Subject: Cooking arm for our canteen kitchens

We run automated canteen kitchens and look after the machines ourselves. We need a six-axis collaborative arm with a two-finger gripper that takes ingredient bins from a shelf, tips them into a cooker and puts them back. We expect to take 1,000 a year.

The arm must reach 700 mm. Its flange must carry 5 kg at half reach and 2 kg at full reach, gripper included, with joints that turn at 180°/s. It should return to a point within 0.5 mm and weigh no more than 15 kg, gripper included.

A full bin weighs 1 kg. Its grip block is 30 mm deep, with a 20 mm channel in each side and 30 mm between the channels' floors. The gripper should also take things up to 75 mm wide. Other tools will follow, so the flange must be ISO 9409-1-50-4-M6. We will add our own 0.1 kg camera beside the gripper; it has two M3 screws 18 mm apart.

Our benches have five M5 threads on a 110 mm circle, at 0, 60, 120, 240 and 300°, with the cables coming up at 180°. The foot must stay within a 140 mm circle. Our control cabinet gives 24 V DC, 200 W steadily and 500 W for a second, a separate 24 V line of 2 A, and RS-485. Its stop button cuts both supplies.

Staff work beside the arm without a fence, so a knock must stop it. If power fails, it must stay where it is, keep hold of the bin and later carry on without a search for its position. The air holds steam and oil mist and reaches 40 °C. We wipe the arm down daily. Nothing may hang off it over the food, cables included.

Our fitters should be able to change a failed drive or board on site with hand tools.

The maker is a light-metal machine shop. It assembles by hand and cannot look after tooling meant for tens of thousands of parts a year.

**Design reasoning**

**1. What the bin and the reach ask of the joints**

The worst case for the shoulder, J2, is the arm stretched level with the gripper pointing outward.
- The links and drives beyond J2 are estimated at 6.7 kg, centred 0.44 m out: 29 N m.
- Gripper, bracket and camera: 0.95 kg × 9.81 × 0.82 m = 7.6 N m.
- Full bin: 1 kg × 9.81 × 0.96 m = 9.4 N m.

The sum is 46 N m. A 5 kg load at full reach would ask 5 × 9.81 × 0.717 + 29 = 64 N m, so the lower rating there is needed.

**2. Links that fold past each other**

The upper arm steps forward 53.5 mm at its head, and the forearm another 77.5 mm. With the forearm hanging, the two axes lie 131 mm apart. Tubes of 86 and 80 mm then leave 48 mm between them. Without the offsets they would collide, and the arm could not work close to its base.

Stretched, with the flange down, the reach is 289.5 + 351.2 + 76 = 717 mm.

Each link is held on one side only. A fork would need a second bearing and a wider arm. At J1 one crossed roller bearing of 40 × 65 × 10 mm carries the arm's tilt: 2 × 46 / 0.0525 m = 1.75 kN, against a rating of 10.6 kN.

**3. One kind of drive, in three sizes**

- *Direct drive* loses. The 70 mm motor is rated at 0.75 N m, one sixtieth of what J2 needs.
- *Planetary gears* lose. Backlash of 3 arcmin at one joint moves the flange 0.6 mm at full reach, more than the whole allowance.
- *Strain wave gears* of 100:1 have practically no backlash. At 180°/s the motor turns at 3,000 rpm and makes 19 V peak, below the rail's 24 V.

| Joint | Needs | Rated | Controller's limit |
|---|---|---|---|
| J1 | acceleration only | 52 N m | 50 N m |
| J2 | 46 N m | 52 N m | 50 N m |
| J3 | 37 N m, estimated, 5 kg at half reach | 45 N m | 45 N m |
| J4, J5 | 5 kg at the flange: 5 × 9.81 × 0.123 = 6 N m, and about 1 for the wrist | 10 N m | 32 N m |
| J6 | food at the bin's mouth: 9.81 × 0.07 = 0.7 N m | 10 N m | 20 N m |

The controller also holds each motor's mean current to its rated value. The upper arm is lightly stressed: 50 N m in its 86 mm tube with a 3.2 mm wall gives 3 MPa, where A356-T6 bears about 60 MPa in fatigue. Ten M5 screws on a 32 mm circle hold J2's output by friction: 10 × 6 kN × 0.15 × 16 mm = 144 N m, above the gear's 107 N m peak.

**4. Staying put when the power goes**

Each joint's motor shaft has a brake that springs close and 24 V opens. J2's gives 1 N m × 100 = 100 N m, against 46 needed; J3's gives 60 against 37, and the wrist's 30 against 7. Each nominally slips below its gear's peak torque, J2's at 100 of 107 N m, but gear friction adds to this. To protect the teeth, slip must be measured at each output and the springs softened where it is too high. All six coils take 32 W / 24 V = 1.3 A from the cabinet's separate line.

Magnetic encoders give the motor's angle and count its turns. A lithium cell in the foot keeps the count alive without power. Shunts on each driver measure motor current, from which the controller is to detect a knock.

**5. Wires inside turning joints**

Every drive is hollow, with a cable tube of 8.5 mm bore that turns with the output. J1, J4 and J6 turn ±360°, so a bundle tied at both ends can twist, and no slip ring is needed. J1's bundle has 230 mm free for one turn, J6's thinner one only 124 mm; how many turns they last is to be tested.

Power passes from board to board. The arm's mean current, which the controller caps at 8.3 A, enters on three AWG20 wires a pole, 2.8 A each. Beyond J3 one AWG22 wire a pole carries 3.3 A, behind a 5 A fuse. The forearm's swan neck meets J5's barrel behind the drive's seat, where the wires reach the board.

**6. Heat and steam**

At rated torque J1 and J2 take 0.75 / 0.075 = 10 A of phase current and J3 8.7 A. On these three an aluminium bridge carries the transistors' heat past the brake to the motor housing. The wrist's 3.3 A makes a ninth of J2's heat there, and has none.

A lip seal runs on each output, an O-ring closes the gear, and the boards are varnished. The two domed lids lie on sponge gaskets, squeezed from 1 mm to 0.4 mm. Each has only two screws, up to 110 mm from its ends, and relies on its dome's stiffness to press the sponge there. The wrist's lid has two screws as well, but is flat and would lift off a gasket at its ends. Its seam and screws get food-grade silicone instead, as do the seams of the five caps.

Painted links and flush covers suit wiping, but the three screwed round caps, the side plates and the gripper's shells have pockets over their screws that would hold dirt. The same silicone fills these flush, and the clip caps' pry slots too.

**7. A gripper for the channel**

Each finger hangs on two parallel 55 mm links, so its pad stays parallel. Linear slides would put open rails above the food. The finger is 18 mm wide in the 20 mm channel, with chamfered edges to lead it in.

A flat motor drives both fingers through one M5 × 0.8 screw. With thread friction of 0.15, 0.09 N m gives 173 N at the nut, or 86 N at each lever. The linkage passes on 22.5 / 54.4 of this: about 36 N at each pad. With rubber friction of 0.5 the two pads hold 36 N against the bin's 10 N. The thread's lead angle of 3.3° is below its friction angle, so the grip holds without power.

A coupling stays on the flange under four M6 screws. The closed gripper slips over it and takes four M3 screws from the side. The camera bracket is clamped under the coupling.

**8. Making it at 1,000 a year**

- **Links:** seven A356 castings, gravity die cast, the hollow ones round sand cores, then machined and painted. Milling cannot reach inside bent tubes, and pressure dies are meant for far larger numbers. Most walls are about 3.2 mm, and the side plates have 1.5° of draft.
- **Drive housings, column, foot, couplings and tool flange:** turned 6061, so that bearing seats and pilots run true. Output flanges are 7075 for their threads.
- **Rotor shafts and ring nuts:** C45 steel.
- **Lids and caps:** moulded ABS, about 2.2 mm thick.
- **Bands round the joints:** four turned; J1's and J4's are 0.5 mm strips that spring over radial screws.
- **Gripper:** milled aluminium shells, links and fingers; brass drive nut; NBR pads.
- **Bought:** gear sets, frameless motors, brakes, bearings, seals, gaskets, magnet rings, connectors, gripper motor and standard screws.

**9. Assembly**

1. Bond stators and rotors, fit the shaft in its bearings, then add brake and magnet ring.
2. Clamp the crossed roller on the output flange with its ring nut, and bond in the cable tube.
3. Join output, gear, motor and driver, and run each drive in on the bench.
4. Seat J1's drive in the column; fit the connector panel and then the foot.
5. Work outward, link and drive in turn, threading the wires. Pilots and dowels set each output.
6. Fit the tool end, the gaskets with their lids, and the caps, then bracket, coupling and gripper. Seal the seams and fill the pockets with silicone.

**10. Service**

A drive comes out forwards once the next link is off. Drivers J2 to J6 are reached through round caps behind them, and J1's from below with the foot off. Silicone in the way is cut with a knife and picked out, and laid anew afterwards.

**11. Check against the brief**

Where a verdict says that something must change, the model that follows doesn't have it yet. Its release waits for all of these changes.

- Reach 700 mm: met, 717 mm.
- 5 kg at half reach: met at the flange by estimate: J2 sees at most 5 × 9.81 × 0.35 + 29 = 46 of its 50 N m, counting the links as if stretched, and J3 37 of 45. J5's rating asks a 5 kg tool to keep its centre within about 70 mm of the flange.
- 2 kg at full reach: met by estimate, 46 of 50 N m. Like the sum for 5 kg, this rests on the links' estimated mass, so the links must be weighed and both sums redone. Little is left for acceleration, so the arm must move gently when stretched.
- 180°/s: to be tested; the motors' 19 V leaves 5 V of the rail for load.
- Return within 0.5 mm: to be tested.
- 15 kg: met, 13.05 kg.
- Foot and bench bolts: met, 126 mm, pattern as given, sockets at 180°.
- ISO flange: met in bolt circle, threads, pilot diameters and dowel. The depths of its 2 mm spigot and 5 mm recess are to be checked against the standard.
- 24 V, 200 W and 500 W: steady limit met by the controller, which caps the arm's mean supply current at 200 / 24 = 8.3 A. Uncapped, the estimated 8.5 A would be 204 W, just over the limit; the cap slows hard work a little. The 500 W is to be tested. Separate line, 1.3 of 2 A, and RS-485: met.
- 75 mm objects: met, 85 mm.
- Bin: the block fits; grip force to be tested with oily pads, which need a friction of 10 / 72 = 0.14.
- Camera: met, slots at 18 mm spacing.
- Holding without power, also after the stop button: met at the joints by the brake sums; the gripper's hold is to be tested with its grip force.
- No search for position: met at the joints by the turn counters; even at 10 µA each, the 2.4 Ah cell lasts 40,000 h. The gripper's motor has only Hall sensors, so its board must store the fingers' place when power fails.
- Stop at a knock: to be tested, with contact forces to ISO/TS 15066. The folded links' 48 mm gap can trap a hand, for which ISO 13854 asks 100 mm; how to stop J3 closing on one has to be worked out.
- 40 °C: to be tested. The hottest transistors are estimated at 141 °C of 150 at rated torque without end.
- Steam, oil and daily wiping: missed at the gripper, whose shells are open where the links pass. They must be closed; how to do so round the moving links has to be worked out. The arm's gaskets, above all at the domed lids' ends, its seals and its silicone are to be tested.
- Nothing hanging: missed at two places. A 152 mm cable loop joins the flange's socket to the gripper, so that tools can be unplugged, and the camera's cable runs outside the arm. A smooth cover on the gripper must enclose the loop, which reaches 105 mm from J6's axis; how such a cover can clear the forearm when the wrist folds has to be worked out. The camera's cable must go inside the arm; whether the 7 mm grommets at the tubes' ends have room for it has to be worked out.
- Hand-tool repair: missed in part, as a new board needs three motor leads soldered. These leads must get a plug for J2's 10 A, whose room on the board has to be worked out. To free the threaded wires, contacts are drawn from a plug; the hand tool for this comes with the arm.
- 1,000 a year in a machine shop: open for the casting dies and ABS moulds. A foundry and a moulder must be found to keep them.

The clip caps' hooks also need a fitting test on first mouldings.

design.py (build123d, millimetres) builds the pieces and their assembly, and ends with product, the parts list, where each made piece names the folder of its shop programs. Its other words: bodies: what moves as one, the first standing still; joins: how the copies of a body hold; joints: a tree, each at 0 in the pose drawn; loops: pins that close a linkage; couples: gears, screws, belts and cables; cables: drawn only; order: each copy with the way it comes from, and how far; show: about six seconds of the product at work; stands: false if it is held, hung or bolted down; mounted: what a wall, door or bench holds; carries: the load of its use; yearly: how many are made in a year; spec: the ratings, loads, sizes and flows of such a product; drives: what moves each axis; tools: tool points with their payload; unit: two parts of one bought reducer or screw; harnesses: wires and cables with their ends, holds and runs, cut to length; tolerances: datums, sizes and fits that matter, by piece. Part 1 of 3:

FILE: design.py
"""Six-axis collaborative arm, with its two-finger gripper. It reaches 700 mm; its flange carries 5 kg at half reach and 2 kg at full reach."""

import math
from collections import defaultdict
from dataclasses import dataclass
from functools import cache

from build123d import *


# ---- Axes. Each link has its own frame; in the zero pose x is forward, y left and z up in all of them.
SHOULDER_Z = 267
UPPER_X, UPPER_Z = 53.5, 284.5
FORE_X, FORE_Z = 77.5, 342.5
WRIST_X, WRIST_Z = 76, 97
HEADING = 90  # the connectors face -y
POSE = {1: 32, 2: -11, 3: -26, 4: -139, 5: 46, 6: 163}
TRAVEL = {1: (-360, 360), 2: (-118, 120), 3: (-225, 11), 4: (-360, 360), 5: (-97, 180), 6: (-360, 360)}
TORQUE = {1: 50, 2: 50, 3: 45, 4: 32, 5: 32, 6: 20}  # N m, the controller's limits; it also holds each motor's mean current to its rated one
RATIO, SPEED, PAYLOAD = 100, 180, 5
TORQUE_CONSTANT = 0.075  # N m for each A rms: at 3000 rpm the motors make 19 V peak between lines, on the 24 V rail

# ---- Common sizes
WALL, COVER_WALL, DRAFT = 3.2, 2.2, 1.5  # castings, mouldings, degrees
FIT, LEAD, GAP = 0.04, 0.5, 0.5  # off a pilot's diameter, lead-in chamfer, running gap between links
CORE_EDGE = 1.6  # radius of a casting's inside corners
FLOOR = 5  # of a link, on the output flange
DOWEL_PLACE = 0.025  # the zone in which a dowel's hole and the pilot beside it lie
TIGHT = 0.02  # how far under its size a pressed pin's hole is reamed
CLEAR, M6_POCKET = {2.5: 2.9, 3: 3.4, 4: 4.5, 5: 5.5, 6: 6.6}, 10.5  # clearance holes, and room for an M6 head
SINK_D, SUNK = 6.8, 0.2  # countersink for ISO 10642 M3, and how far a head lies under a band
ROUND = math.sqrt(0.5)  # fullness of a quarter circle

# ---- Base
FOOT_D, FOOT_H, FOOT_FLOOR, FOOT_PCD, FOOT_BOLTS = 126, 8, 4, 110, (0, 60, 120, 240, 300)
COLUMN_D, COLUMN_PCD, COLUMN_SCREWS, FOOT_SCREW_Z = 92, 83, (0, 45, 90, 135, 225, 270, 315), 4.5
PANEL_X, PANEL_Z, PANEL_W, PANEL_H, PANEL_T = 39.5, 27, 47, 34, 15
PANEL_SCREWS, SOCKET_PITCH, SOCKET_THREAD, WINDOW = (37, 26), 23, 16, (38, 15)
SOCKET_FLANGE, SOCKET_BACK, PLUG_L = 3, 14.5, 50
PLUG_TAIL = ((10, 26), (10, 30), (13, 30), (13, 33), (0, 33))  # the boot is moulded over it

# ---- Links
OUTPUT = {1: 146, 2: 79, 3: 74, 4: -162, 5: 18, 6: -70}  # where each output face lies on its axis
BAND = {1: (110, 155), 2: (23, 61.5), 3: (18, 56.5), 4: (-130, -171), 5: (-17, -6.5), 6: (-38, -69)}
STRIP_T, STRIP_PLAY, STRIP_SEAM, STRIP_SCREW = 0.5, 0.1, 0.6, -4.5  # the bands of J1 and J4 are strips, sprung over the radial screws
BAND_SCREW, BAND_SCREW_ANGLE = 2.5, {1: 112, 2: 280, 3: 190, 4: 20, 5: 215, 6: 215}
SET_SCREW_L = {2: 2.5, 3: 3, 5: 3, 6: 3}  # none stands out of its band
COUPLING_T, COUPLING_D, COUPLING_SCREWS, SKIRT_STEP = 8, {1: 82, 4: 71}, {1: 12, 4: 8}, 1
SEAT_T, SPOT = 10, 1.2  # tapped ring that takes a module, spot face round its band
SHOULDER_BLEND, SHOULDER_FULL, CROWN_FULL = 88, 2.4, 2.2
ARM_D, CROSS_Z, KNEE_Z, KNEE_R = 86, 118, 254, 50
HEAD_FULL, HEAD_SWELL, SWELL_Z = (2.0, 2.8, 2.8), 7, 166  # toward J3 the upper arm's back grows fuller and deeper
BEND_D, BEND_Z = 80, -77
BEND_DIP, BEND_RISE = 16, 44  # the elbow's crown dips to clear the upper arm at the end of J3's travel
WRIST_D, BARREL_END, BARREL_EDGE = 75, -86, 15
WRIST_FACE, WRIST_TOP, WRIST_EDGE = 37.2, 37.8, 6
HATCH_D, HATCH_SPAN, HATCH_T, HATCH_SCREWS = 60, 32, 2.2, ((22, 21), (22, -21))
CAP_D, CAP_FLOOR = 60, 2  # screwed caps
CLIP_D, CLIP_HOLE, CLIP_LEDGE, CLIP_WALL, BARB = 58.4, 56, 2.7, 8.5, 0.4  # the wrist's caps clip into holes that a driver board passes
HOOK_X, HOOK_W = 12, 7
PRY_W, PRY_R, PRY_UNDERCUT, PRY_LIP = 5, 26, 1, 1.6  # a blade gets under a lip between two hooks
HOOK_FACE = [(CLIP_HOLE / 2 + out, -depth) for out, depth in ((0, 1.9), (-0.05, CLIP_WALL - 0.05), (BARB, CLIP_WALL + BARB), (BARB, CLIP_WALL + 0.8), (-0.3, CLIP_WALL + 2.2))]
NECK = [  # the forearm's swan neck: inner (y, z), outer (y, z), half width
    ((40.5, 171.2), (-40.5, 171.2), 40.5), ((40.5, 160), (-40.5, 162), 40.5), ((39, 146), (-42, 153), 40), ((27, 135), (-48, 143), 38), ((0, 126), (-59, 133), 33),
    ((-25, 112), (-73, 117), 29), ((-41, 88), (-84, 92), 27), ((-44, 55), (-86, 55), 28), ((-44, 25), (-83, 25), 29), ((-44, 0), (-78, 0), 29)]
NECK_ROOM = [
    ((33, 175), (-33, 175), 33), ((36, 160), (-36, 162), 36), ((35.5, 148), (-38.5, 151.5), 36.3), ((25.5, 138.5), (-45.5, 140.5), 34.3), ((-1, 129.5), (-56.5, 130.3), 29.4),
    ((-27.3, 114.7), (-70, 115), 25.5), ((-44.3, 89), (-80.6, 91), 23.6), ((-47.4, 55), (-82.6, 55), 24.6), ((-47.4, 25), (-79.6, 25), 25.6), ((-47.4, 5), (-75, 5), 25.6)]

# ---- Tool end
ISO_PCD, ISO_SPIGOT, ISO_RECESS, ISO_BOLTS = 50, 63, 31.5, (45, 135, 225, 315)  # ISO 9409-1-50-4-M6
TOOL_RIM, TOOL_PLATE, TOOL_FLOOR, TOOL_BORE = 5, 9, 20.5, 64
TOOL_PCD, TOOL_SCREWS, TOOL_SCREW_Z = 53, (22.5, 112.5, 202.5, 292.5), 5.5
TOOL_POSTS, SPACER_H, TOOL_BUS_X, TOOL_TIE_X = (180, 315), 3, -24, -12
PORT_ANGLE, PORT_Z, PORT_FLAT, PORT_THREAD = 90, 14.4, 36.5, 12
PORT_L, PORT_BACK, PORT_PLUG, PORT_BOOT, TOOL_CABLE_D = 12, 4.5, 22, 32, 4.5

# ---- Gripper: z runs out of the flange, the fingers open along x
BRACKET_T, BRACKET_W, BRACKET_H, EYE = 3, 62, 84, (38, 70)
MOUNT_D, MOUNT_TOP, MOUNT_SEAT, MOUNT_SCREWS, MOUNT_SCREW_Z = 68, 11, 7.5, (20, 110, 200, 290), 7.5  # the coupling that stays on the flange
ADAPTER_TOP, BOSS_D, BOSS_TOP, BOSS_FLAT, BOSS_SCREWS = 14, 38, 22, 15, ((7, 18.5), (-7, 18.5))
PALM = ((37, ADAPTER_TOP, 9), (44, 56, 30), (44, 82, 20), (33, 106, 12))  # half outline: x, z, corner radius
PALM_T, PALM_EDGE, PALM_WALL, PALM_SLOT_Z = 32, 8, 4, 48
PALM_HOLLOWS = (((26, 69, 4.5), (39, 69, 4.5), (39, 82, 10), (30, 101, 5), (17, 101, 4.5), (17, 85, 4.5), (26, 85, 3)),
                ((22, 49, 4.2), (39, 49, 4.2), (39, 58, 4.2), (22, 58, 4.2)))
PALM_SCREWS, PALM_SCREW_Y = ((33, 40), (-33, 40), (4.5, 98), (-4.5, 98)), 24
OUTER_PIVOT, INNER_PIVOT, LINK_L, LINK_T, LINK_W, PIN_D = (35, 63), (20, 78), 55, 10, 10, 4
FORK = LINK_T + 0.3
LEVER_ANGLE, LEVER_SLOT, NUT_PIN_X, NUT = 118, (19.8, 25), 15, (38, 18, 8)
FINGER_W, FINGER_L, PAD_FACE, PAD_T, PAD_L, FORK_TOP = 18, 42, 13, 2, 28, 7
FINGER_EDGE, FINGER_NOSE = 2, 2.5  # the chamfer leads a finger into the grip block's channel
OPENING, GRIPPED = 85, 30
GRIP_MOTOR_D, GRIP_MOTOR_L, GRIP_MOTOR_PILOT, GRIP_MOTOR_PCD, GRIP_MOTOR_SEAT = 43, 21, 10, 22, 14.5
LEAD_SCREW, LEAD_PITCH, LEAD_L, NUT_WAIST, BUSH_D = 5, 0.8, 31, 9, 5.5  # greased with food-grade NSF H1 grease
GRIP_BOARD, GRIP_BOARD_Z, GRIP_BOARD_Y, GRIP_BOARD_HOLES = (26, 40), 71.5, 22, ((9, -16), (-9, 1.5))  # both screws lie clear of the shell's recess
GLAND_X, GLAND_Z, GLAND_W, GLAND_NECK, GLAND_L, HUB_D, HUB_Z, HUB_DEPTH = 29, 29.5, 8, 11, 19, 24, 58, 1.5
BIN, BIN_DROP, BLOCK_L = (105, 122, 95), 70, 30

# ---- Joint modules: z = 0 is the output face, and depths run back from it
CAP_TOP, CAP_RIM, SEAL_W, NOSE = 1, 4, 4, 8.5
NIP = 0.1  # the bearing cap meets the crossed roller's outer ring this much before the housing, and so clamps it
ROLLER_TOP, ROLLER_W, ROLLER_FIT = 7, 10, 0.01  # the inner ring is pressed on its journal
NUT_T, NUT_PITCH, NUT_RUN_OUT, NUT_HOLE = 3.2, 0.75, 1.2, 2  # a ring nut clamps it; the journal ends inside the ring
ROLLER_END = ROLLER_TOP + ROLLER_W
CUP_TOP, CUP_BOSS, CUP_BORE, CUP_PILOT_H, CUP_FIT = ROLLER_END + NUT_T + 0.3, 3, 12, 2, 0.01  # the flexspline's pilot is turned in one chucking with the journal
PILOT_H, SPLINE_PROUD, PLATE_RIM, PLATE_T = 2.5, 2.5, 1.5, 5.5
TUBE_D, TUBE_BORE, SHAFT_BORE, SHAFT_END, SHAFT_FLATS = 10, 8.5, 11, 16, 15  # the shaft runs clear of the cable tube; their long gap holds the grease back
FLAT_FIT = 0.1  # off the width over the shaft's flats; the round between them centres what they drive
BALL_BORE, BALL_D, BALL_W, BALL_LIP, WASHER_T = 17, 26, 5, 1.3, 0.5  # bearing 6803, sealed
JOURNAL, BALL_SEAT = BALL_BORE + 0.01, BALL_D + 0.02  # ground to m5; the outer rings are bonded while the wave washer preloads them
BRAKE_PLATE, LINING_T, BRAKE_HUB, BRAKE_SCREWS = 2, 1.6, 20, (30, 150, 270)
POST_PCD, POSTS, CAP_POST, STUD = 45, (90, 210, 330), {2: 10, 3: 10, 4: 12}, {10: 6, 12: 6, 15: 4}
LEAD_HOLE, HEAD_POCKET, THREAD_L, SEAT_PLAY = 7, 5.8, 7, 0.4
RING_D, RING_BORE, RING_GAP, TAIL_GAP, TRACK_R = 29, 14, 1.3, 4, (13, 9.5)  # Nonius ring, 32 and 31 pole pairs; its face and the shaft's end lie so far under the board
BOARD_D, BOARD_BORE, BOARD_T, DRIVER_T = 55, 10, 1.6, 2
GROMMET_D, GROMMET_BORE, GROMMET_LIP = 12.5, 7, 1.2
BUS_IN, BUS_OUT, BUS_PEG, BUS_PEG_D = (-13.3, 16.3), (-17, -12.6), (9.68, 5), 1.7  # Nano-Fit 2x5 headers on the driver board, with gold contacts (115 C)
PHASE_PADS, PHASE_HOLE = [(-24.3, 0.6 + 6 * k) for k in (-1, 0, 1)], 2.15
BRIDGE, BRIDGE_SPAN, BRIDGE_T, BRIDGES = (8, 2, 2), 4, 0.4, {"out": (12, 0), "in": (13, BUS_IN[1])}  # the bus is tied to these, above the board
HEAT_PAD, HEAT_PAD_AT = (6.5, 13, 2), (-19, 1)  # as squeezed under the driver's transistors, at J1 to J3
HEAT_LEG, HEAT_SCREWS, HEAT_SEAT, HEAT_POCKET = (202, 248), (224, 240), 16, 5.4  # the heat bridge's leg and screws, in degrees on the board
HEAT_DROP, HEAT_PLAY, HEAT_CORNER = 3.8, 0.8, 4.5  # its arm passes under the board's capacitors, its leg round the brake
CELL_D, CELL_L, CELL_CLIP_T = 14.5, 50.5, 1.5  # ER14505
TOOL_NETS = ("TOOL_24V", "GND", "TOOL_A", "TOOL_B", "DO0", "DO1", "DI0", "DI1", "AI0", "AI1")
GRIP_NETS = ("+24V", *TOOL_NETS[1:4])
GRIP_MOTOR_NETS = ("U", "V", "W", "+3V3", "GND", "HALL1", "HALL2", "HALL3")


@dataclass(frozen=True)
class Hub:
    """An output flange and its crossed roller bearing."""
    bore: float
    outside: float
    head: float
    seal: float
    pilot: float
    pcd: float
    screws: int
    screw: int
    dowel_pcd: float

    @property
    def thread(self):
        return self.bore - 1


@dataclass(frozen=True)
class Brake:
    """A power-off brake. A wide one is screwed down through its outer pole and carries the board's standoffs; a narrow one has lugs and lies between them."""
    d: int
    h: int
    lining: float
    torque: float
    watts: float

    @property
    def wide(self):
        return self.d > POST_PCD

    @property
    def screw_seat(self):
        return self.h if self.wide else BRAKE_PLATE

    @property
    def post(self):
        return 10 if self.wide else 15


@dataclass(frozen=True)
class Size:
    """One size of joint module, named for its strain wave gear."""
    name: int
    hub: Hub
    d: float
    pcd: float  # of the long screws
    holes: int
    seat: float  # depth of the face that sits in the link
    gear_end: float  # depth of the circular spline's back
    spline_d: float
    spline_w: float
    spline_pcd: float
    spline_screws: int
    pitch_d: float
    boss: float
    cup_pcd: float
    cup_screws: int
    cup_screw: int
    case_d: float
    stack: float
    winding: float
    stator_bore: float
    rotor_bore: float
    motor: float  # its rated torque
    brake: Brake
    rated: float
    peak: float

    @property
    def stack_top(self):
        return self.gear_end + PLATE_T + 1 + (self.winding - self.stack) / 2

    @property
    def winding_end(self):
        return self.gear_end + PLATE_T + 1 + self.winding

    @property
    def rear(self):
        return self.winding_end + 5.5

    @property
    def rear_ball(self):
        return self.rear - 1 - WASHER_T - BALL_W

    @property
    def board(self):
        return self.rear + self.brake.h * self.brake.wide + self.brake.post

    @property
    def lead_r(self):
        return self.brake.d / 2 + 1.4

    @property
    def heat_pcd(self):
        return self.spline_d - 4.6

    @property
    def ties(self):
        return spaced(self.holes)[::3]

    @property
    def mounts(self):
        return [a for a in spaced(self.holes) if a not in self.ties]


@dataclass(frozen=True)
class Plate:
    """An oval side plate: x runs from the joint to the cross barrel, z along both."""
    joint: int
    span: float
    big: float
    small: float
    back: float
    rim: float
    top: float
    barrel: float
    spine: float  # across its spars

    @property
    def pcd(self):
        return self.barrel - 14

    @property
    def spigot(self):
        return self.barrel - 24

    @property
    def bosses(self):
        return [(self.span / 2 + 3, side * (self.spine / 2 + 3)) for side in (1, -1)]


HUB_40 = Hub(bore=40, outside=65, head=50, seal=58, pilot=22, pcd=32, screws=10, screw=5, dowel_pcd=42)  # its screws hold 140 N m by friction
HUB_35 = Hub(bore=35, outside=60, head=45, seal=52, pilot=18, pcd=27, screws=8, screw=5, dowel_pcd=37)  # 95 N m
HUB_30 = Hub(bore=30, outside=55, head=38, seal=48, pilot=15, pcd=23, screws=6, screw=4, dowel_pcd=31)  # 41 N m
# Each brake slips below its gear's peak torque
BRAKE_54, BRAKE_50, BRAKE_38 = Brake(54, 14, lining=38, torque=1, watts=7), Brake(50, 14, lining=35, torque=0.6, watts=6), Brake(38, 10, lining=31, torque=0.3, watts=4)
# The gears are of the high-torque type, which bears mean torques of 64, 51 and 14 N m
S20 = Size(20, HUB_40, d=87, pcd=80.5, holes=12, seat=56, gear_end=48, spline_d=70, spline_w=7.5, spline_pcd=62, spline_screws=16, pitch_d=50.8, boss=32,
           cup_pcd=24, cup_screws=8, cup_screw=5, case_d=74, stack=10, winding=20, stator_bore=51, rotor_bore=40, motor=0.75, brake=BRAKE_54, rated=52, peak=107)
S17 = Size(17, HUB_35, d=77, pcd=70.5, holes=12, seat=56, gear_end=47, spline_d=60, spline_w=6.5, spline_pcd=54, spline_screws=16, pitch_d=43.2, boss=27,
           cup_pcd=19, cup_screws=6, cup_screw=5, case_d=64, stack=13, winding=22, stator_bore=43, rotor_bore=33, motor=0.65, brake=BRAKE_50, rated=45, peak=70)
S14 = Size(14, HUB_30, d=68, pcd=62, holes=9, seat=51, gear_end=43, spline_d=50, spline_w=6, spline_pcd=44, spline_screws=8, pitch_d=35.6, boss=24,
           cup_pcd=18, cup_screws=6, cup_screw=4, case_d=56, stack=8, winding=16, stator_bore=35, rotor_bore=26, motor=0.25, brake=BRAKE_38, rated=10, peak=36)
SIZE = {1: S20, 2: S20, 3: S17, 4: S14, 5: S14, 6: S14}
LINK_D = {1: COLUMN_D, 2: COLUMN_D, 3: ARM_D, 4: BEND_D, 5: WRIST_D, 6: WRIST_D}
ARM_PLATE = Plate(2, span=CROSS_Z, big=95, small=89, back=72, rim=98, top=113, barrel=ARM_D, spine=54)
ELBOW_PLATE = Plate(3, span=math.hypot(FORE_X, BEND_Z), big=89, small=87, back=57, rim=89, top=104, barrel=BEND_D, spine=47)
PLATE_SCREWS, BARREL_SEAT, BOSS_SEAT, LID_SCREW_BORE = 8, 9, 6.2, 6.5
GASKET_T = 0.5  # sponge 1 mm thick, as drawn under an oval lid; the screws squeeze it 0.1 further, until the lid's bosses stop
SPINE_WAY, SPINE_DROP = 20, 3.5  # two spars beside the cable's way keep a plate from twisting, and end so far under its lid's top
DRUM = {5: (BARREL_END - OUTPUT[5], BARREL_EDGE), 6: (OUTPUT[6] - WRIST_TOP, WRIST_EDGE)}  # a wrist barrel's end in its module's frame, and its edge radius
LEAN = math.degrees(math.atan2(UPPER_X, UPPER_Z - KNEE_Z))  # of the upper arm's head
UP, DOWN = (Align.CENTER, Align.CENTER, Align.MIN), (Align.CENTER, Align.CENTER, Align.MAX)


# ---- Frames
def across(y=0, x=0, z=0):
    """A frame whose z is the link's y."""
    return Pos(x, y, z) * Rot(-90, 0, 0)


def radial(angle, r, z):
    """A frame on a barrel's surface, its z pointing outward."""
    return Rot(0, 0, angle) * Pos(r, 0, z) * Rot(0, 90, 0)


def spaced(count, half_step=False):
    return [360 * (k + half_step / 2) / count for k in range(count)]


def circle(pcd, angles, z=0, at=Location()):
    return [at * Rot(0, 0, a) * Pos(pcd / 2, 0, z) for a in angles]


FLIP = Rot(180, 0, 0)
HEAD = Pos(UPPER_X, 0, UPPER_Z) * Rot(0, LEAN, 0)
PLATE_AT = {2: across() * Rot(0, 0, -90), 3: across() * Rot(0, 0, math.degrees(math.atan2(-BEND_Z, FORE_X)))}
MODULE = {  # each module in the link that houses it
    1: Pos(0, 0, OUTPUT[1]), 2: across(OUTPUT[2]) * Rot(0, 0, 90), 3: HEAD * across(OUTPUT[3]) * Rot(0, 0, 90),
    4: Pos(FORE_X, 0, OUTPUT[4]) * FLIP * Rot(0, 0, -90), 5: across(OUTPUT[5]) * Rot(0, 0, -70), 6: Pos(WRIST_X, 0, OUTPUT[6]) * FLIP * Rot(0, 0, -120)}
FLANGE = {  # each output flange in the link that it carries
    1: Pos(0, 0, OUTPUT[1] - SHOULDER_Z), 2: PLATE_AT[2] * Pos(0, 0, OUTPUT[2]), 3: PLATE_AT[3] * Pos(0, 0, OUTPUT[3]),
    4: Pos(0, 0, FORE_Z + OUTPUT[4]) * FLIP, 5: across(OUTPUT[5]) * Rot(0, 0, 30), 6: Pos(0, 0, WRIST_Z + OUTPUT[6]) * FLIP}
LINK = {0: Rot(0, 0, HEADING)}
LINK[1] = LINK[0] * Pos(0, 0, SHOULDER_Z) * Rot(0, 0, POSE[1])
LINK[2] = LINK[1] * Rot(0, POSE[2], 0)
LINK[3] = LINK[2] * Pos(UPPER_X, 0, UPPER_Z) * Rot(0, POSE[3], 0)
LINK[4] = LINK[3] * Pos(FORE_X, 0, -FORE_Z) * Rot(0, 0, -POSE[4])
LINK[5] = LINK[4] * Rot(0, POSE[5], 0)
LINK[6] = LINK[5] * Pos(WRIST_X, 0, -WRIST_Z) * Rot(0, 0, -POSE[6])
GRIPPER = LINK[6] * Rot(0, 0, PORT_ANGLE) * FLIP
PANEL = Location(Plane((-PANEL_X, 0, PANEL_Z), x_dir=(0, -1, 0), z_dir=(-1, 0, 0)))


def band_span(joint):
    """A band's two ends in its module's frame."""
    return [(v - OUTPUT[joint]) * math.copysign(1, OUTPUT[joint]) for v in BAND[joint]]


# ---- Sketches and features used by many pieces
def section(points, plane=Plane.XZ):
    """A closed outline; a third number rounds that corner."""
    with BuildSketch(plane) as sketch:
        with BuildLine():
            Polyline(*[p[:2] for p in points], close=True)
        make_face()
        for p in points:
            if len(p) > 2:
                fillet(sketch.vertices().sort_by_distance((p[0], p[1], 0))[0], p[2])
    return sketch.sketch


def turned(points):
    """The half section (diameter, z) of a round piece; a third number chamfers that corner."""
    corners = [Vector(p[0] / 2, p[1]) for p in points]
    outline = []
    for k, (p, here) in enumerate(zip(points, corners)):
        beside = (corners[k - 1], corners[(k + 1) % len(corners)])
        outline += [here + (v - here).normalized() * p[2] for v in beside] if len(p) > 2 else [here]
    return section([(v.X, v.Y) for v in outline])


def ring(bore, d, z0, z1, edge=None):
    cut = (edge,) if edge else ()
    return turned([(bore, z0, *cut * bool(bore)), (d, z0, *cut), (d, z1, *cut), (bore, z1, *cut * bool(bore))])


def oval(big, small, span, plane):
    """Two circles, span apart on x, and their tangents."""
    sine = (big - small) / 2 / span
    cosine = math.sqrt(1 - sine**2)
    x0, y0, x1, y1 = big / 2 * sine, big / 2 * cosine, span + small / 2 * sine, small / 2 * cosine
    with BuildSketch(plane) as sketch:
        with BuildLine():
            ThreePointArc((x0, y0), (-big / 2, 0), (x0, -y0))
            Line((x0, -y0), (x1, -y1))
            ThreePointArc((x1, -y1), (span + small / 2, 0), (x1, y1))
            Line((x1, y1), (x0, y0))
        make_face()
    return sketch.sketch


def flatted(z, play=0):
    """The rotor shaft's end: round, with two flats."""
    with BuildSketch(Plane.XY.offset(z)) as sketch:
        Circle((SHAFT_END + play) / 2)
        Rectangle(2 * SHAFT_END, SHAFT_FLATS + play, mode=Mode.INTERSECT)
    return sketch.sketch


def bore(places, d, depth):
    """Holes that go down each place's z."""
    with Locations(*places):
        Cylinder(d / 2, depth, align=DOWN, mode=Mode.SUBTRACT)


def sink(places, d, depth):
    """Countersinks and lead-in chamfers of 90 degrees."""
    with Locations(*places):
        Cone(d / 2 - depth, d / 2, depth, align=DOWN, mode=Mode.SUBTRACT)


def sunk_holes(places):
    """For ISO 10642 M3 screws, through a barrel's wall."""
    outside = [p * Pos(0, 0, 1) for p in places]
    bore(outside, CLEAR[3], 7)
    sink(outside, SINK_D + 2 * (SUNK + 1), 3.2)


def flange_holes(hub, at):
    """Pilot, screw and dowel holes of a floor that lies on an output flange."""
    bore([at * Pos(0, 0, FLOOR)], hub.pilot, FLOOR)
    bore(circle(hub.pcd, spaced(hub.screws), FLOOR, at), CLEAR[hub.screw], FLOOR)
    bore(circle(hub.dowel_pcd, [180 / hub.screws], FLOOR, at), 3, FLOOR)


def module_seat(joint, mouth):
    """Counterbore, pilot bore and threads that take a module; mouth is the link's end face in the module's frame."""
    size, at = SIZE[joint], MODULE[joint]
    if mouth > -size.seat:
        bore([at * Pos(0, 0, mouth)], size.d + SEAT_PLAY, size.seat + mouth)
    bore([at * Pos(0, 0, -size.seat)], size.case_d, SEAT_T + 0.5)
    bore(circle(size.pcd, size.mounts, -size.seat, at), 3, SEAT_T)


def skirt_screws(joint):
    return [FLANGE[joint] * radial(a, LINK_D[joint] / 2 - SKIRT_STEP, COUPLING_T / 2) for a in spaced(COUPLING_SCREWS[joint], True)]


def skirt_seat(joint):
    """The bore and radial screw holes of a link that goes over a coupling, and the step that runs inside the band."""
    step = ring(LINK_D[joint] - 2 * SKIRT_STEP, LINK_D[joint] + 4, -2 * GAP, band_span(joint)[1] + GAP)
    add(Solid.revolve(step.face(), 360, Axis.Z).moved(FLANGE[joint]), mode=Mode.SUBTRACT)
    bore([FLANGE[joint] * Pos(0, 0, COUPLING_T)], COUPLING_D[joint], COUPLING_T + GAP)
    sink([FLANGE[joint] * Pos(0, 0, -GAP) * FLIP], COUPLING_D[joint] + 2 * LEAD, LEAD)
    sunk_holes(skirt_screws(joint))


# ---- Joint module: made pieces
def make_bearing_cap(size):
    hub = size.hub
    with BuildPart() as cap:
        revolve(turned([(hub.seal, -CAP_TOP, LEAD), (hub.seal + 7, -CAP_TOP, LEAD), (hub.seal + 7, -CAP_RIM), (size.pcd + 5.5, -CAP_RIM, 0.2), (size.pcd + 5.5, NIP - NOSE),
                        (hub.outside, NIP - NOSE, 0.3), (hub.outside, -ROLLER_TOP), (hub.head + 5, -ROLLER_TOP), (hub.head + 5, -CAP_TOP - SEAL_W), (hub.seal, -CAP_TOP - SEAL_W)]))
        bore(circle(size.pcd, spaced(size.holes)), CLEAR[3], NOSE)
    return cap.part


def make_gear_housing(size):
    hub, end, ledge = size.hub, SPLINE_PROUD - size.gear_end, size.spline_w - size.gear_end
    waist = size.spline_pcd - 6.5
    with BuildPart() as housing:
        revolve(turned([(hub.outside, -NOSE, LEAD), (size.d, -NOSE, 0.3), (size.d, end, 0.3), (size.spline_d + 3.8, end), (size.spline_d + 3.8, end + 1.2),
                        (size.spline_d, end + 1.2), (size.spline_d, ledge), (waist, ledge), (waist, -ROLLER_END - 4), (hub.outside - 7, -ROLLER_END - 4),
                        (hub.outside - 7, -ROLLER_END), (hub.outside, -ROLLER_END)]))
        bore(circle(size.pcd, spaced(size.holes)), CLEAR[3], size.gear_end)
        bore(circle(size.spline_pcd, spaced(size.spline_screws, True), ledge + 7), 3, 7)
    return housing.part


def make_output_flange(size):
    hub, journal, step, pilot, end = size.hub, size.hub.bore + ROLLER_FIT, NUT_RUN_OUT - ROLLER_END, CUP_BORE - CUP_FIT, -CUP_TOP - CUP_PILOT_H
    with BuildPart() as flange:
        revolve(turned([(TUBE_D, PILOT_H, 0.3), (hub.pilot - FIT, PILOT_H, LEAD), (hub.pilot - FIT, 0), (hub.head, 0, LEAD), (hub.head, -ROLLER_TOP, LEAD),
                        (journal, -ROLLER_TOP), (journal, step, 0.3), (hub.thread, step), (hub.thread, -CUP_TOP, LEAD), (pilot, -CUP_TOP), (pilot, end, 0.3), (TUBE_D, end)]))
        bore(circle(hub.pcd, spaced(hub.screws)), hub.screw, 8.5)
        bore(circle(hub.dowel_pcd, [180 / hub.screws]), 3 - TIGHT, 4)
        bore(circle(size.cup_pcd, spaced(size.cup_screws, True), 8 - CUP_TOP), size.cup_screw, 8)
    return flange.part


def make_ring_nut(hub):
    """Clamps the crossed roller's inner ring against the output flange's head."""
    with BuildPart() as nut:
        revolve(ring(hub.thread, hub.bore + 7, -ROLLER_END - NUT_T, -ROLLER_END, 0.2))
        bore(circle(hub.bore + 3, spaced(4), -ROLLER_END - 1), NUT_HOLE, NUT_T)  # for a pin spanner
    return nut.part


def make_cable_tube(size):
    with BuildPart() as tube:
        revolve(ring(TUBE_BORE, TUBE_D - FIT, GROMMET_LIP + GAP - size.board, PILOT_H))
    return tube.part


def make_bearing_plate(size):
    top, back, boss = SPLINE_PROUD - size.gear_end, -size.gear_end - PLATE_T, -size.gear_end - BALL_LIP - BALL_W
    with BuildPart() as plate:
        revolve(turned([(size.spline_d, top, 0.3), (size.d, top, 0.3), (size.d, -size.gear_end - PLATE_RIM), (size.case_d - FIT, -size.gear_end - PLATE_RIM),
                        (size.case_d - FIT, back, LEAD), (BALL_D + 5, back), (BALL_D + 5, boss), (BALL_SEAT, boss, 0.3), (BALL_SEAT, boss + BALL_W), (BALL_D - 3, boss + BALL_W),
                        (BALL_D - 3, -size.gear_end - 0.3), (size.spline_d, -size.gear_end - 0.3)]))
        bore(circle(size.spline_pcd, spaced(size.spline_screws, True), -size.gear_end), HEAD_POCKET, 3.5)  # room for the circular spline's screw heads
        bore(circle(size.pcd, spaced(size.holes), top), CLEAR[3], SPLINE_PROUD + PLATE_RIM)
    return plate.part


def make_motor_housing(size):
    top, step, ledge, floor = -size.gear_end - PLATE_RIM, -size.gear_end - PLATE_T - 0.2, -size.stack_top - size.stack, -size.winding_end - 1
    with BuildPart() as housing:
        revolve(turned([(size.case_d, top, 0.3), (size.d, top, 0.3), (size.d, -size.seat, 0.3), (size.case_d - FIT, -size.seat), (size.case_d - FIT, -size.rear, 1),
                        (BALL_D - 4, -size.rear), (BALL_D - 4, 1 - size.rear), (BALL_SEAT, 1 - size.rear), (BALL_SEAT, floor, 0.3), (size.spline_d - 2, floor),
                        (size.spline_d - 2, ledge), (size.spline_d + 0.05, ledge), (size.spline_d + 0.05, step, LEAD), (size.case_d, step)]))
        bore(circle(size.pcd, size.mounts, top), CLEAR[3], size.seat + top)
        bore(circle(size.pcd, size.ties, top), 3, size.seat + top)
        bore(circle(POST_PCD, BRAKE_SCREWS if size.brake.wide else BRAKE_SCREWS + POSTS, floor), 2.5, size.rear + floor)
        if size.brake.wide:
            bore(circle(size.heat_pcd, [-a for a in HEAT_SCREWS], floor), 2.5, size.rear + floor)
        bore([Pos(-min(size.lead_r, (size.spline_d - LEAD_HOLE) / 2 - 1.2), 0, floor)], LEAD_HOLE, size.rear + floor)
    return housing.part


def make_rotor_shaft(size):
    nose, cam, ball, magnets = size.spline_w - size.gear_end, 0.3 - size.gear_end, -size.gear_end - BALL_LIP - BALL_W, 2 - size.stack_top
    seat, tail, end = size.rotor_bore - 0.03, TAIL_GAP - size.board, SHAFT_END
    with BuildPart() as shaft:
        revolve(turned([(SHAFT_BORE, nose), (end, nose, 0.3), (end, cam), (JOURNAL, cam), (JOURNAL, ball), (BALL_BORE + 2.5, ball), (BALL_BORE + 2.5, magnets + 1),
                        (size.rotor_bore + 2, magnets + 1), (size.rotor_bore + 2, magnets), (seat, magnets), (seat, magnets - size.stack - 4, LEAD),
                        (BALL_BORE + 2.5, magnets - size.stack - 4), (BALL_BORE + 2.5, -size.rear_ball), (JOURNAL, -size.rear_ball), (JOURNAL, -size.rear),
                        (end, -size.rear), (end, tail, 0.3), (SHAFT_BORE, tail)]))
        for top, bottom in ((nose, cam), (-size.rear, tail)):  # flats drive the wave generator and the brake
            with Locations(*[(0, side * ((SHAFT_FLATS - FLAT_FIT) / 2 + 1), top) for side in (1, -1)]):
                Box(end, 2, top - bottom, align=DOWN, mode=Mode.SUBTRACT)
    return shaft.part


def make_driver_board():
    with BuildPart() as board:
        with BuildSketch():
            Circle(BOARD_D / 2)
            Circle(BOARD_BORE / 2, mode=Mode.SUBTRACT)
            with Locations(*circle(POST_PCD, [-a for a in POSTS])):
                Circle(2.7 / 2, mode=Mode.SUBTRACT)
            with Locations(*[(x + BUS_PEG[0], y + side * BUS_PEG[1]) for x, y in (BUS_IN, BUS_OUT) for side in (1, -1)]):
                Circle(BUS_PEG_D / 2, mode=Mode.SUBTRACT)  # pegs of the Nano-Fit headers
            with Locations(*PHASE_PADS):
                Circle(PHASE_HOLE / 2, mode=Mode.SUBTRACT)
        extrude(amount=DRIVER_T)
    return board.part


def heat_outline(size):
    """Head, arm and leg of a heat bridge, seen from the board."""
    (width, length, _), (x, y) = HEAT_PAD, HEAT_PAD_AT
    inner, outer, end = x + width / 2, x - width / 2, y + length / 2
    ray = lambda r, angle: (r * math.cos(math.radians(angle)), r * math.sin(math.radians(angle)))
    with BuildSketch() as outline:
        add(section([(inner, end), (outer, end), (outer, outer * math.tan(math.radians(HEAT_LEG[0])), HEAT_CORNER), *[ray(size.case_d, a) for a in HEAT_LEG],
                     ray(POST_PCD / 2, HEAT_LEG[1]), (inner, -3, HEAT_CORNER)], Plane.XY))
        Circle(size.case_d / 2 - 0.6, mode=Mode.INTERSECT)
    return outline.sketch


def heat_step(size):
    """Where the arm lies lower than the head."""
    with BuildSketch() as step:
        with Locations((0, HEAT_PAD_AT[1] - HEAT_PAD[1] / 2)):
            Rectangle(size.case_d / 2 + 8, size.case_d / 2, align=Align.MAX)
    return step.sketch


def make_heat_bridge(size):
    """It takes the transistors' heat past a wide brake to the motor housing's back; z = 0 is the driver board's underside."""
    foot, brake_back = size.rear - size.board, -size.brake.post
    with BuildPart() as bridge:
        extrude(Pos(0, 0, foot) * heat_outline(size), -foot - HEAT_PAD[2], dir=(0, 0, 1))
        extrude(heat_step(size), HEAT_DROP, dir=(0, 0, -1), mode=Mode.SUBTRACT)
        bore([Pos(0, 0, brake_back + GAP)], size.brake.d + HEAT_PLAY, size.brake.h + GAP)
        bore(circle(POST_PCD, [-BRAKE_SCREWS[1]], brake_back + 3), HEAT_POCKET, 3)  # room for a brake screw's head
        bore(circle(size.heat_pcd, HEAT_SCREWS), CLEAR[2.5], -foot)
        bore(circle(size.heat_pcd, HEAT_SCREWS), HEAT_POCKET, -foot - HEAT_SEAT)
    return bridge.part


# ---- Joint module: bought pieces
def make_ring(bore_d, d, z0, z1, edge=None):
    """Bearing rings, bushes, washers and pins."""
    with BuildPart() as part:
        revolve(ring(bore_d, d, z0, z1, edge))
    return part.part


def make_roller_inner(hub):
    return make_ring(hub.bore, hub.bore + 12, -ROLLER_END, -ROLLER_TOP, 0.4)


def make_roller_outer(hub):
    return make_ring(hub.bore + 12.4, hub.outside, -ROLLER_END, -ROLLER_TOP, 0.4)


def make_lip_seal(hub):
    """Its lip is drawn free: the output flange widens it by 0.5."""
    d, top, low = hub.head, -CAP_TOP, -CAP_TOP - SEAL_W
    with BuildPart() as seal:
        revolve(turned([(d + 1, top), (hub.seal, top), (hub.seal, low, 0.3), (hub.seal - 2, low), (hub.seal - 2, top - 1), (d + 3, top - 1), (d + 2, low + 0.5),
                        (d + 0.4, low + 0.5), (d - 0.5, low + 1.2)]))
    return seal.part


def make_grommet():
    """It guides the twisting wires out of the cable tube, which squeezes its rubber by 0.3."""
    with BuildPart() as grommet:
        revolve(turned([(GROMMET_BORE, -4, 0.3), (TUBE_BORE + 0.3, -4, 0.5), (TUBE_BORE + 0.3, 0), (TUBE_D + 1, 0), (TUBE_D + 1, GROMMET_LIP, 0.3), (GROMMET_BORE, GROMMET_LIP, 1)]))
    return grommet.part


def make_board_grommet():
    """It lines the board's hole, and keeps the wires off the cable tube's turning end."""
    low, top = -GROMMET_LIP, DRIVER_T + GROMMET_LIP
    with BuildPart() as grommet:
        revolve(turned([(GROMMET_BORE, low, 0.3), (GROMMET_D, low, 0.8), (GROMMET_D, 0), (BOARD_BORE, 0), (BOARD_BORE, DRIVER_T), (GROMMET_D, DRIVER_T), (GROMMET_D, top, 0.8),
                        (GROMMET_BORE, top, 1.2)]))
    return grommet.part


def make_tie_bridge():
    """A bent strip, soldered down by its two feet; a cable tie passes under it."""
    length, width, high = BRIDGE
    with BuildPart() as bridge:
        Box(length, width, BRIDGE_T, align=UP)
        Box(BRIDGE_SPAN, width, high, align=UP)
        Box(BRIDGE_SPAN - 2 * BRIDGE_T, width, high - BRIDGE_T, align=UP, mode=Mode.SUBTRACT)
    return bridge.part


def make_thermal_pad():
    with BuildPart() as pad:
        Box(*HEAT_PAD, align=DOWN)
    return pad.part


def make_o_ring(size):
    with BuildPart() as seal:
        Torus(size.spline_d / 2 + 0.75, 0.75)
    return seal.part


def make_circular_spline(size):
    with BuildPart() as spline:
        revolve(ring(size.pitch_d + 0.1, size.spline_d, -size.gear_end, size.spline_w - size.gear_end, 0.4))
        bore(circle(size.spline_pcd, spaced(size.spline_screws, True)), 3.5, size.gear_end)
    return spline.part


def make_flexspline(size):
    """A thin cup, whose diaphragm thickens toward the boss."""
    top, d = -CUP_TOP, size.pitch_d - 0.3
    with BuildPart() as cup:
        revolve(turned([(CUP_BORE, top, 0.3), (size.boss, top), (size.boss, top - 0.5), (d - 0.5, top - 0.5, 1.5), (d - 0.5, size.spline_w - size.gear_end + 0.5),
                        (d, size.spline_w - size.gear_end), (d, -size.gear_end), (d - 1.6, -size.gear_end), (d - 1.6, top - 1.1, 1.2), (size.boss, top - 1.7),
                        (size.boss, top - CUP_BOSS), (CUP_BORE, top - CUP_BOSS)]))
        bore(circle(size.cup_pcd, spaced(size.cup_screws, True), top), CLEAR[size.cup_screw], CUP_BOSS)
    return cup.part


def make_wave_generator(size):
    top, low, d = size.spline_w - size.gear_end, 0.3 - size.gear_end, size.pitch_d - 2.3
    with BuildPart() as cam:
        revolve(ring(0, d, low, top, 0.3))
        revolve(ring(d - 8, d - 3, low, low + 1.5), mode=Mode.SUBTRACT)  # between the races of its flexible bearing
        extrude(flatted(low, 0.03), size.spline_w, mode=Mode.SUBTRACT)
    return cam.part


def make_stator(size):
    top, low, tall = -size.stack_top, -size.stack_top - size.stack, (size.winding - size.stack) / 2
    with BuildPart() as stator:
        revolve(ring(size.stator_bore, size.spline_d, low, top))
        revolve(ring(size.stator_bore + 2.6, size.spline_d - 4, low - tall, top + tall, 0.6))  # potted end windings
        with Locations(*circle(size.stator_bore, spaced(18), top)):
            Box(2.4, 1.2, size.stack, align=DOWN, mode=Mode.SUBTRACT)  # slot mouths
    return stator.part


def make_rotor(size):
    top, d = 2 - size.stack_top, size.stator_bore - 1.2
    with BuildPart() as rotor:
        revolve(ring(size.rotor_bore, d, top - size.stack - 4, top, 0.3))
        with Locations(*circle(d, spaced(16), top)):
            Box(3.6, 0.5, size.stack + 4, align=DOWN, mode=Mode.SUBTRACT)  # between the magnets
    return rotor.part


def make_brake(kind):
    """Counter plate, the lining's room, then armature, springs and coil; z = 0 lies on the motor housing's back."""
    inside, room, armature = BRAKE_HUB + 1, kind.lining + 1, -BRAKE_PLATE - LINING_T - 0.1
    with BuildPart() as brake:
        revolve(turned([(inside, 0), (kind.d, 0), (kind.d, -kind.h, 0.2), (inside, -kind.h), (inside, armature), (room, armature), (room, -BRAKE_PLATE), (inside, -BRAKE_PLATE)]))
        if kind.wide:
            bore(circle(POST_PCD, POSTS, THREAD_L - kind.h), 2.5, THREAD_L)
        else:
            with BuildSketch():
                with Locations(*circle(POST_PCD - 5, BRAKE_SCREWS)):
                    SlotCenterToCenter(5, 7)
            extrude(amount=-BRAKE_PLATE)
        bore(circle(POST_PCD, BRAKE_SCREWS), CLEAR[2.5], kind.screw_seat)
    return brake.part


def make_brake_disc(kind):
    """It floats on the shaft's flats, between counter plate and armature."""
    top = -BRAKE_PLATE - 0.05
    with BuildPart() as disc:
        revolve(ring(0, BRAKE_HUB, -6.5, -GAP))
        revolve(ring(0, kind.lining, top - LINING_T, top))
        extrude(flatted(0, 0.03), -kind.h, mode=Mode.SUBTRACT)
    return disc.part


def make_motor_encoder_ring():
    """z = 0 is the driver board's underside; the ring stops on the shaft's end."""
    foot = -TAIL_GAP - 4
    with BuildPart() as magnet:
        revolve(turned([(RING_BORE, foot), (BRAKE_HUB, foot), (BRAKE_HUB, -TAIL_GAP), (RING_D, -TAIL_GAP), (RING_D, -RING_GAP), (RING_BORE, -RING_GAP)]))
        extrude(flatted(-TAIL_GAP, 0.03), foot, mode=Mode.SUBTRACT)
    return magnet.part


def make_standoff(height):
    with BuildPart() as post:
        with BuildSketch():
            RegularPolygon(2.5, 6, major_radius=False, rotation=30)
        extrude(amount=height)
        Cylinder(1.25, STUD[height], align=DOWN)
        bore([Pos(0, 0, height)], 2.5, 5)
    return post.part


def make_screw(d, length, head="cap"):
    """ISO 4762, ISO 10642 (sunk), ISO 7380 (button), ISO 7049 (pan) or ISO 4026 (set)."""
    head_d, key = {2.5: (4.5, 2), 3: (5.5, 2.5), 4: (7, 3), 5: (8.5, 4), 6: (10, 5)}.get(d, (5.6, 2))
    top, crown = {"cap": (d, [(d, 0), (head_d, 0), (head_d, d, 0.3)]), "sunk": (0, [(d, -0.62 * d), (2.24 * d, 0)]),
                  "button": (0.55 * d, [(d, 0), (1.9 * d, 0), (1.9 * d, 0.3), (1.5 * d, 0.4 * d), (d, 0.55 * d)]), "pan": (2.4, [(d, 0), (5.5, 0), (5.5, 2.4, 1)]), "set": (0, [(d, 0)])}[head]
    with BuildPart() as screw:
        revolve(turned([(0, -length), (d, -length, 0.12 * d), *crown, (0, top)]))
        with BuildSketch(Plane.XY.offset(top)):
            RegularPolygon({"cap": key, "set": 1.3, "button": 1.5}.get(head, 2) / 2, 6, major_radius=False)
        extrude(amount=-0.45 * d, mode=Mode.SUBTRACT)
    return screw.part


def make_tie_mount():
    with BuildPart() as mount:
        Box(12.5, 12.5, 1.2, align=UP)
        Box(8, 5, 4, align=UP)
        with Locations((0, 0, 1.2)):
            Box(3.6, 5, 1.6, align=UP, mode=Mode.SUBTRACT)
    return mount.part


# ---- Base
def make_foot():
    with BuildPart() as foot:
        revolve(turned([(0, 0), (FOOT_D, 0, LEAD), (FOOT_D, FOOT_H, 1), (S20.case_d - FIT, FOOT_H), (S20.case_d - FIT, FOOT_H + PILOT_H, LEAD),
                        (S20.case_d - 6, FOOT_H + PILOT_H, LEAD), (S20.case_d - 6, FOOT_FLOOR), (0, FOOT_FLOOR)]))
        bore(circle(FOOT_PCD, FOOT_BOLTS, FOOT_H), CLEAR[5], FOOT_H)
        bore(circle(COLUMN_PCD, COLUMN_SCREWS, FOOT_H), CLEAR[4], FOOT_H)
        bore(circle(COLUMN_PCD, COLUMN_SCREWS, FOOT_SCREW_Z), 8, FOOT_SCREW_Z)
    return foot.part


def make_cell_clip():
    """Stuck to the foot's floor; the cell lies along x, and snaps in from above."""
    r = CELL_D / 2
    with BuildPart() as clip:
        with BuildSketch(Plane.YZ):
            Circle(r + CELL_CLIP_T)
            with Locations((0, -r - CELL_CLIP_T)):
                Rectangle(20, CELL_CLIP_T)
            Circle(r, mode=Mode.SUBTRACT)
            Rectangle(CELL_D - 1.2, CELL_D, align=(Align.CENTER, Align.MIN), mode=Mode.SUBTRACT)
        extrude(amount=10, both=True)
    return clip.part


def panel_screws(z):
    return [Pos(i * PANEL_SCREWS[0] / 2, k * PANEL_SCREWS[1] / 2, z) for i in (1, -1) for k in (1, -1)]


def band_screw(joint):
    """In the module's frame: a button head on the strips, a set screw in the others."""
    if joint in COUPLING_D:
        return radial(BAND_SCREW_ANGLE[joint], LINK_D[joint] / 2 + STRIP_PLAY + STRIP_T, STRIP_SCREW)
    return radial(BAND_SCREW_ANGLE[joint], SIZE[joint].d / 2 + SET_SCREW_L[joint], sum(band_span(joint)) / 2)


def make_column():
    top, seat = OUTPUT[1] - 2 * GAP, OUTPUT[1] - S20.seat
    with BuildPart() as column:
        revolve(turned([(S20.case_d, FOOT_H, LEAD), (COLUMN_D, FOOT_H, LEAD), (COLUMN_D, top, LEAD), (S20.d + SEAT_PLAY, top, LEAD), (S20.d + SEAT_PLAY, seat), (S20.case_d, seat, LEAD)]))
        bore(circle(S20.pcd, S20.mounts, seat), 3, SEAT_T)
        bore(circle(COLUMN_PCD, COLUMN_SCREWS, FOOT_H + 10), 4, 10)
        with Locations(PANEL):
            Box(COLUMN_D, PANEL_H + 0.4, 10, align=UP, mode=Mode.SUBTRACT)
        with BuildSketch(Plane(PANEL)):
            SlotOverall(*WINDOW)
        extrude(amount=-12, mode=Mode.SUBTRACT)
        bore([PANEL * p for p in panel_screws(0)], 3, 10)
        bore([MODULE[1] * band_screw(1)], BAND_SCREW, 5)
    return column.part


def make_connector_block():
    with BuildPart() as block:
        with BuildSketch():
            RectangleRounded(PANEL_W, PANEL_H, 3)
        extrude(amount=PANEL_T)
        chamfer(block.edges().group_by(Axis.Z)[-1], LEAD)
        bore([Pos(side * SOCKET_PITCH / 2, 0, PANEL_T) for side in (1, -1)], SOCKET_THREAD, PANEL_T)  # M16 x 1 panel sockets
        bore(panel_screws(PANEL_T), CLEAR[3], PANEL_T)
    return block.part


def make_base_socket():
    with BuildPart() as socket:
        revolve(turned([(0, -SOCKET_BACK), (SOCKET_THREAD, -SOCKET_BACK, LEAD), (SOCKET_THREAD, 0), (20, 0), (20, SOCKET_FLANGE, LEAD), (15, SOCKET_FLANGE), (15, 11, LEAD), (12, 11), (12, 4), (0, 4)]))
    return socket.part


def make_base_plug():
    with BuildPart() as plug:
        revolve(turned([(15, 0), (21, 0, 1), (21, 12, 1), (18, 12), (18, 26, 1), *PLUG_TAIL, (0, 8.5), (15, 8.5)]))
        with Locations(*circle(21.6, spaced(12), 2)):
            Cylinder(1, 8, align=UP, mode=Mode.SUBTRACT)  # flutes of the coupling nut
    return plug.part


def make_plug_boot():
    with BuildPart() as boot:
        revolve(turned([*reversed(PLUG_TAIL), (17, 26), (17, 36), (10.5, PLUG_L), (0, PLUG_L)]))
    return boot.part


def make_dust_cap():
    with BuildPart() as cap:
        revolve(section([(0, 0), (3, 0), (3, -4), (12.5, -4, 4), (12.5, -27, 3), (7.5, -27), (7.5, -10), (0, -10)]))
    return cap.part


def make_band(joint):
    z0, z1 = band_span(joint)
    strip = joint in COUPLING_D
    inside = LINK_D[joint] + 2 * STRIP_PLAY if strip else SIZE[joint].d + 0.1
    with BuildPart() as band:
        revolve(ring(inside, inside + 2 * STRIP_T if strip else LINK_D[joint], z0, z1, None if strip else 0.3))
        bore([band_screw(joint) * Pos(0, 0, 2)], CLEAR[BAND_SCREW] if strip else BAND_SCREW, 7)
        if strip:
            with Locations(radial(BAND_SCREW_ANGLE[joint] + 180, inside / 2, (z0 + z1) / 2)):
                Box(z1 - z0, STRIP_SEAM, 3, mode=Mode.SUBTRACT)
    return band.part

def coupling_threads(joint):
    return [radial(a, COUPLING_D[joint] / 2, COUPLING_T / 2) for a in spaced(COUPLING_SCREWS[joint], True)]


def make_coupling(joint):
    """The disc on an output flange that the next link is screwed to from the side."""
    hub, d = SIZE[joint].hub, COUPLING_D[joint] - FIT
    with BuildPart() as disc:
        revolve(turned([(hub.pilot, 0, LEAD), (d, 0, LEAD), (d, COUPLING_T, LEAD), (hub.dowel_pcd + 8, COUPLING_T, LEAD), (hub.dowel_pcd + 8, FLOOR), (hub.pilot, FLOOR, LEAD)]))
        flange_holes(hub, Location())
        bore(coupling_threads(joint), 3, THREAD_L)
    return disc.part


# ---- Sculpted links. Each has a skin and a room, and is the one less the other, machined.
def mitre(r, leg, barrel, core=False, dip=0, rise=0):
    """A leg along -z that turns into a barrel along +y: creased inside, rounded outside. Its crown may dip, and rise again to the barrel."""
    arc, low = [(-r, 0, 1), (-r, 2 * r, 1 / 3), (r, 2 * r, 1 / 3), (r, 0, 1)], 1 - dip / r
    corner = [(-1, 0, 1), (-1, low, CROWN_FULL), (0, low, 1)]
    crown = Face.make_bezier_surface([[(x, h * y, h * z) for y, z, _ in corner] for x, h, _ in arc], [[a * c for *_, c in corner] for *_, a in arc])
    crease = Plane((0, 0, 0), z_dir=(0, 1, 1))
    down = Solid.make_cylinder(r, leg, Plane.XY.offset(-leg)).split(crease, Keep.BOTTOM)
    out = Solid.make_cylinder(r, barrel, Plane(across())).split(crease, Keep.TOP)

    def under(face, *floor):
        arches = [e for e in face.edges() if e.length > 2 * r]
        return Solid(Shell([face, *floor, *[Face(Wire([e, Edge.make_line(e @ 0, e @ 1)])) for e in arches]])).fix()

    if core:
        out = out.fillet(CORE_EDGE, out.faces().sort_by(Axis.Y)[-1].edges())
    if dip:
        saddle = Face.make_bezier_surface([[(x, rise * k / 3, h * z) for k, z in enumerate((low, low, 1, 1))] for x, h, _ in arc], [[a] * 4 for *_, a in arc])
        floor = Face.make_rect(2 * r, rise, Plane((0, rise / 2, 0)))
        out = out.cut(Solid.make_box(4 * r, rise + 1, 2 * r, Plane((-2 * r, -1, 0)))).fuse(under(saddle, floor), tol=1e-4)
    return down.fuse(out, under(crown), tol=1e-4)


def blended_back(r, stations):
    """The -y half of a tube whose section grows fuller and deeper through stations (place, fullness, swell, weight)."""
    weights = [[k, k * full, k] for _, full, _, k in stations]
    sides = [Face.make_bezier_surface([[(at * Pos(x, y)).position for x, y in ((s * r / k, 0), (s * r / k, -r - swell), (0, -r - swell))] for at, _, swell, k in stations], weights)
             for s in (1, -1)]
    ends = [Plane(stations[i][0]) for i in (0, -1)]
    edges = [e for f in sides for e in f.edges()] + [Edge.make_line(p.from_local_coords((-r, 0)), p.from_local_coords((r, 0))) for p in ends]
    flats = [Face(Wire([e for e in edges if all(abs(p.to_local_coords(e @ t).Z) < 1e-4 for t in (0, 0.5, 1))])) for p in (*ends, Plane.XZ)]
    return Solid(Shell(sides + flats)).fix()


def knuckle(r, leg, face, fullness, swell=0):
    """A leg along -z whose back swells into a joint's barrel along y."""
    crease = Plane((0, 0, 0), z_dir=(0, 1, 1))
    down = Solid.make_cylinder(r, leg, Plane.XY.offset(-leg), 180).split(crease, Keep.BOTTOM)
    out = Solid.make_cylinder(r, face, Plane(across())).split(crease, Keep.TOP)
    deep = r + swell
    quarter = Face(Wire([Edge.make_bezier((-r, 0, 0), (-r, -deep, 0), (0, -deep, 0), weights=[1, fullness[-1], 1]), Edge.make_line((0, -deep, 0), (0, 0, 0)), Edge.make_line((0, 0, 0), (-r, 0, 0))]))
    back = blended_back(r, [(Pos(0, 0, leg * (k / (len(fullness) - 1) - 1)), full, swell, 1) for k, full in enumerate(fullness)])
    return down.fuse(out, Solid.revolve(quarter, 180, Axis.Y), back, tol=1e-4)


def scoop(joint, wall=0, stock=0):
    """What a leg loses under its joint's band: a spot face and a slope of 45 degrees."""
    r, face = LINK_D[joint] / 2 + 1, BAND[joint][0]
    if wall:
        near = [(0, face - SEAT_T), (r + 1.6 * wall - SEAT_T - SPOT + 1.5, face - SEAT_T)]
    else:
        near = [(0, face + SPOT + stock), (r, face + SPOT)] if stock else [(0, face), (r, face), (r, face + SPOT)]
    x, y = near[-1]
    return Solid.revolve(section([*near, (x + 45, y + 45), (0, y + 45)], Plane.XY).face(), 360, Axis.Y).rotate(Axis.Y, -90)


def rod(d, z0, z1, at=Location()):
    return Solid.make_cylinder(d / 2, z1 - z0, Plane(at * Pos(0, 0, z0)))


@cache
def shoulder_head(wall=0, stock=0):
    return knuckle(COLUMN_D / 2 - wall, SHOULDER_BLEND, BAND[2][0] + 4, (ROUND, ROUND, SHOULDER_FULL, SHOULDER_FULL))


def shoulder_skin(stock=0):
    low = OUTPUT[1] - GAP - SHOULDER_Z
    return shoulder_head().cut(scoop(2, stock=stock)).fuse(rod(COLUMN_D, low, -SHOULDER_BLEND), tol=1e-4)


def shoulder_room():
    ledge, d = OUTPUT[1] + COUPLING_T - SHOULDER_Z, COLUMN_D - 2 * WALL
    throat = turned([(0, -SHOULDER_BLEND), (d, -SHOULDER_BLEND), (d, ledge + 9), (COUPLING_D[1] - 3, ledge + 3), (COUPLING_D[1] - 3, ledge - 1), (0, ledge - 1)])
    return shoulder_head(WALL).cut(scoop(2, WALL)).fuse(Solid.revolve(throat.face(), 360, Axis.Z), tol=1e-4)


def cap_opening(joint):
    bore([MODULE[joint] * Pos(0, 0, -SIZE[joint].rear)], CAP_D, 50)


def make_shoulder():
    with BuildPart() as shoulder:
        add(shoulder_skin())
        add(shoulder_room(), mode=Mode.SUBTRACT)
        module_seat(2, band_span(2)[0])
        cap_opening(2)
        skirt_seat(1)
    return shoulder.part


@cache
def upper_arm_body(wall, barrel):
    r, turn = ARM_D / 2 - wall, math.radians(LEAN)
    start = KNEE_Z - KNEE_R * math.tan(turn / 2)
    neck = math.hypot(UPPER_X, UPPER_Z - KNEE_Z) - (KNEE_Z - start)
    tube = mitre(r, start - CROSS_Z, barrel, core=wall == WALL).moved(Pos(0, 0, CROSS_Z) * Rot(0, 180, 0))
    tube = tube.cut(Solid.make_box(2 * ARM_D, ARM_D, ARM_D, Plane((-ARM_D, -ARM_D, SWELL_Z))))
    half = Face(Wire([Edge.make_three_point_arc((r, 0, start), (0, r, start), (-r, 0, start)), Edge.make_line((-r, 0, start), (r, 0, start))]))
    front = Solid.revolve(half, LEAN, Axis((KNEE_R, 0, start), (0, 1, 0)))
    back = [blended_back(r, [(Pos(0, 0, SWELL_Z + (start - SWELL_Z) * k / 3), ROUND, HEAD_SWELL * (k > 1), 1) for k in range(4)]),
            blended_back(r, [(Pos(0, 0, start), ROUND, HEAD_SWELL, 1), (Pos(0, 0, KNEE_Z) * Rot(0, LEAN / 2, 0), ROUND, HEAD_SWELL, math.cos(turn / 2)),
                             (HEAD * Pos(0, 0, -neck), HEAD_FULL[0], HEAD_SWELL, 1)])]
    return tube.fuse(front, *back, knuckle(r, neck, BAND[3][0] + 4, HEAD_FULL, HEAD_SWELL).moved(HEAD), tol=1e-4)


def upper_arm_skin(stock=0):
    return upper_arm_body(0, ARM_PLATE.back + PILOT_H).cut(scoop(3, stock=stock).moved(HEAD))


def upper_arm_room():
    throat = rod(ARM_PLATE.spigot - 7, ARM_PLATE.back - SEAT_T - 1, ARM_PLATE.back + PILOT_H, across(z=CROSS_Z))
    return upper_arm_body(WALL, ARM_PLATE.back - SEAT_T).cut(scoop(3, WALL).moved(HEAD)).fuse(throat)


def barrel_screws(plate, z):
    return circle(plate.pcd, spaced(PLATE_SCREWS, True), z, Pos(plate.span, 0))


def barrel_seat(plate):
    """The spigot and threads of a cross barrel that is screwed to a side plate."""
    at = PLATE_AT[plate.joint]
    top, d = plate.back + PILOT_H, plate.spigot - FIT
    step = turned([(d, plate.back), (plate.barrel + 2, plate.back), (plate.barrel + 2, top), (d - 2 * LEAD, top), (d, top - LEAD)])
    add(Solid.revolve(step.face(), 360, Axis.Z).moved(at * Pos(plate.span, 0)), mode=Mode.SUBTRACT)
    bore([at * p for p in barrel_screws(plate, plate.back)], 4, SEAT_T)
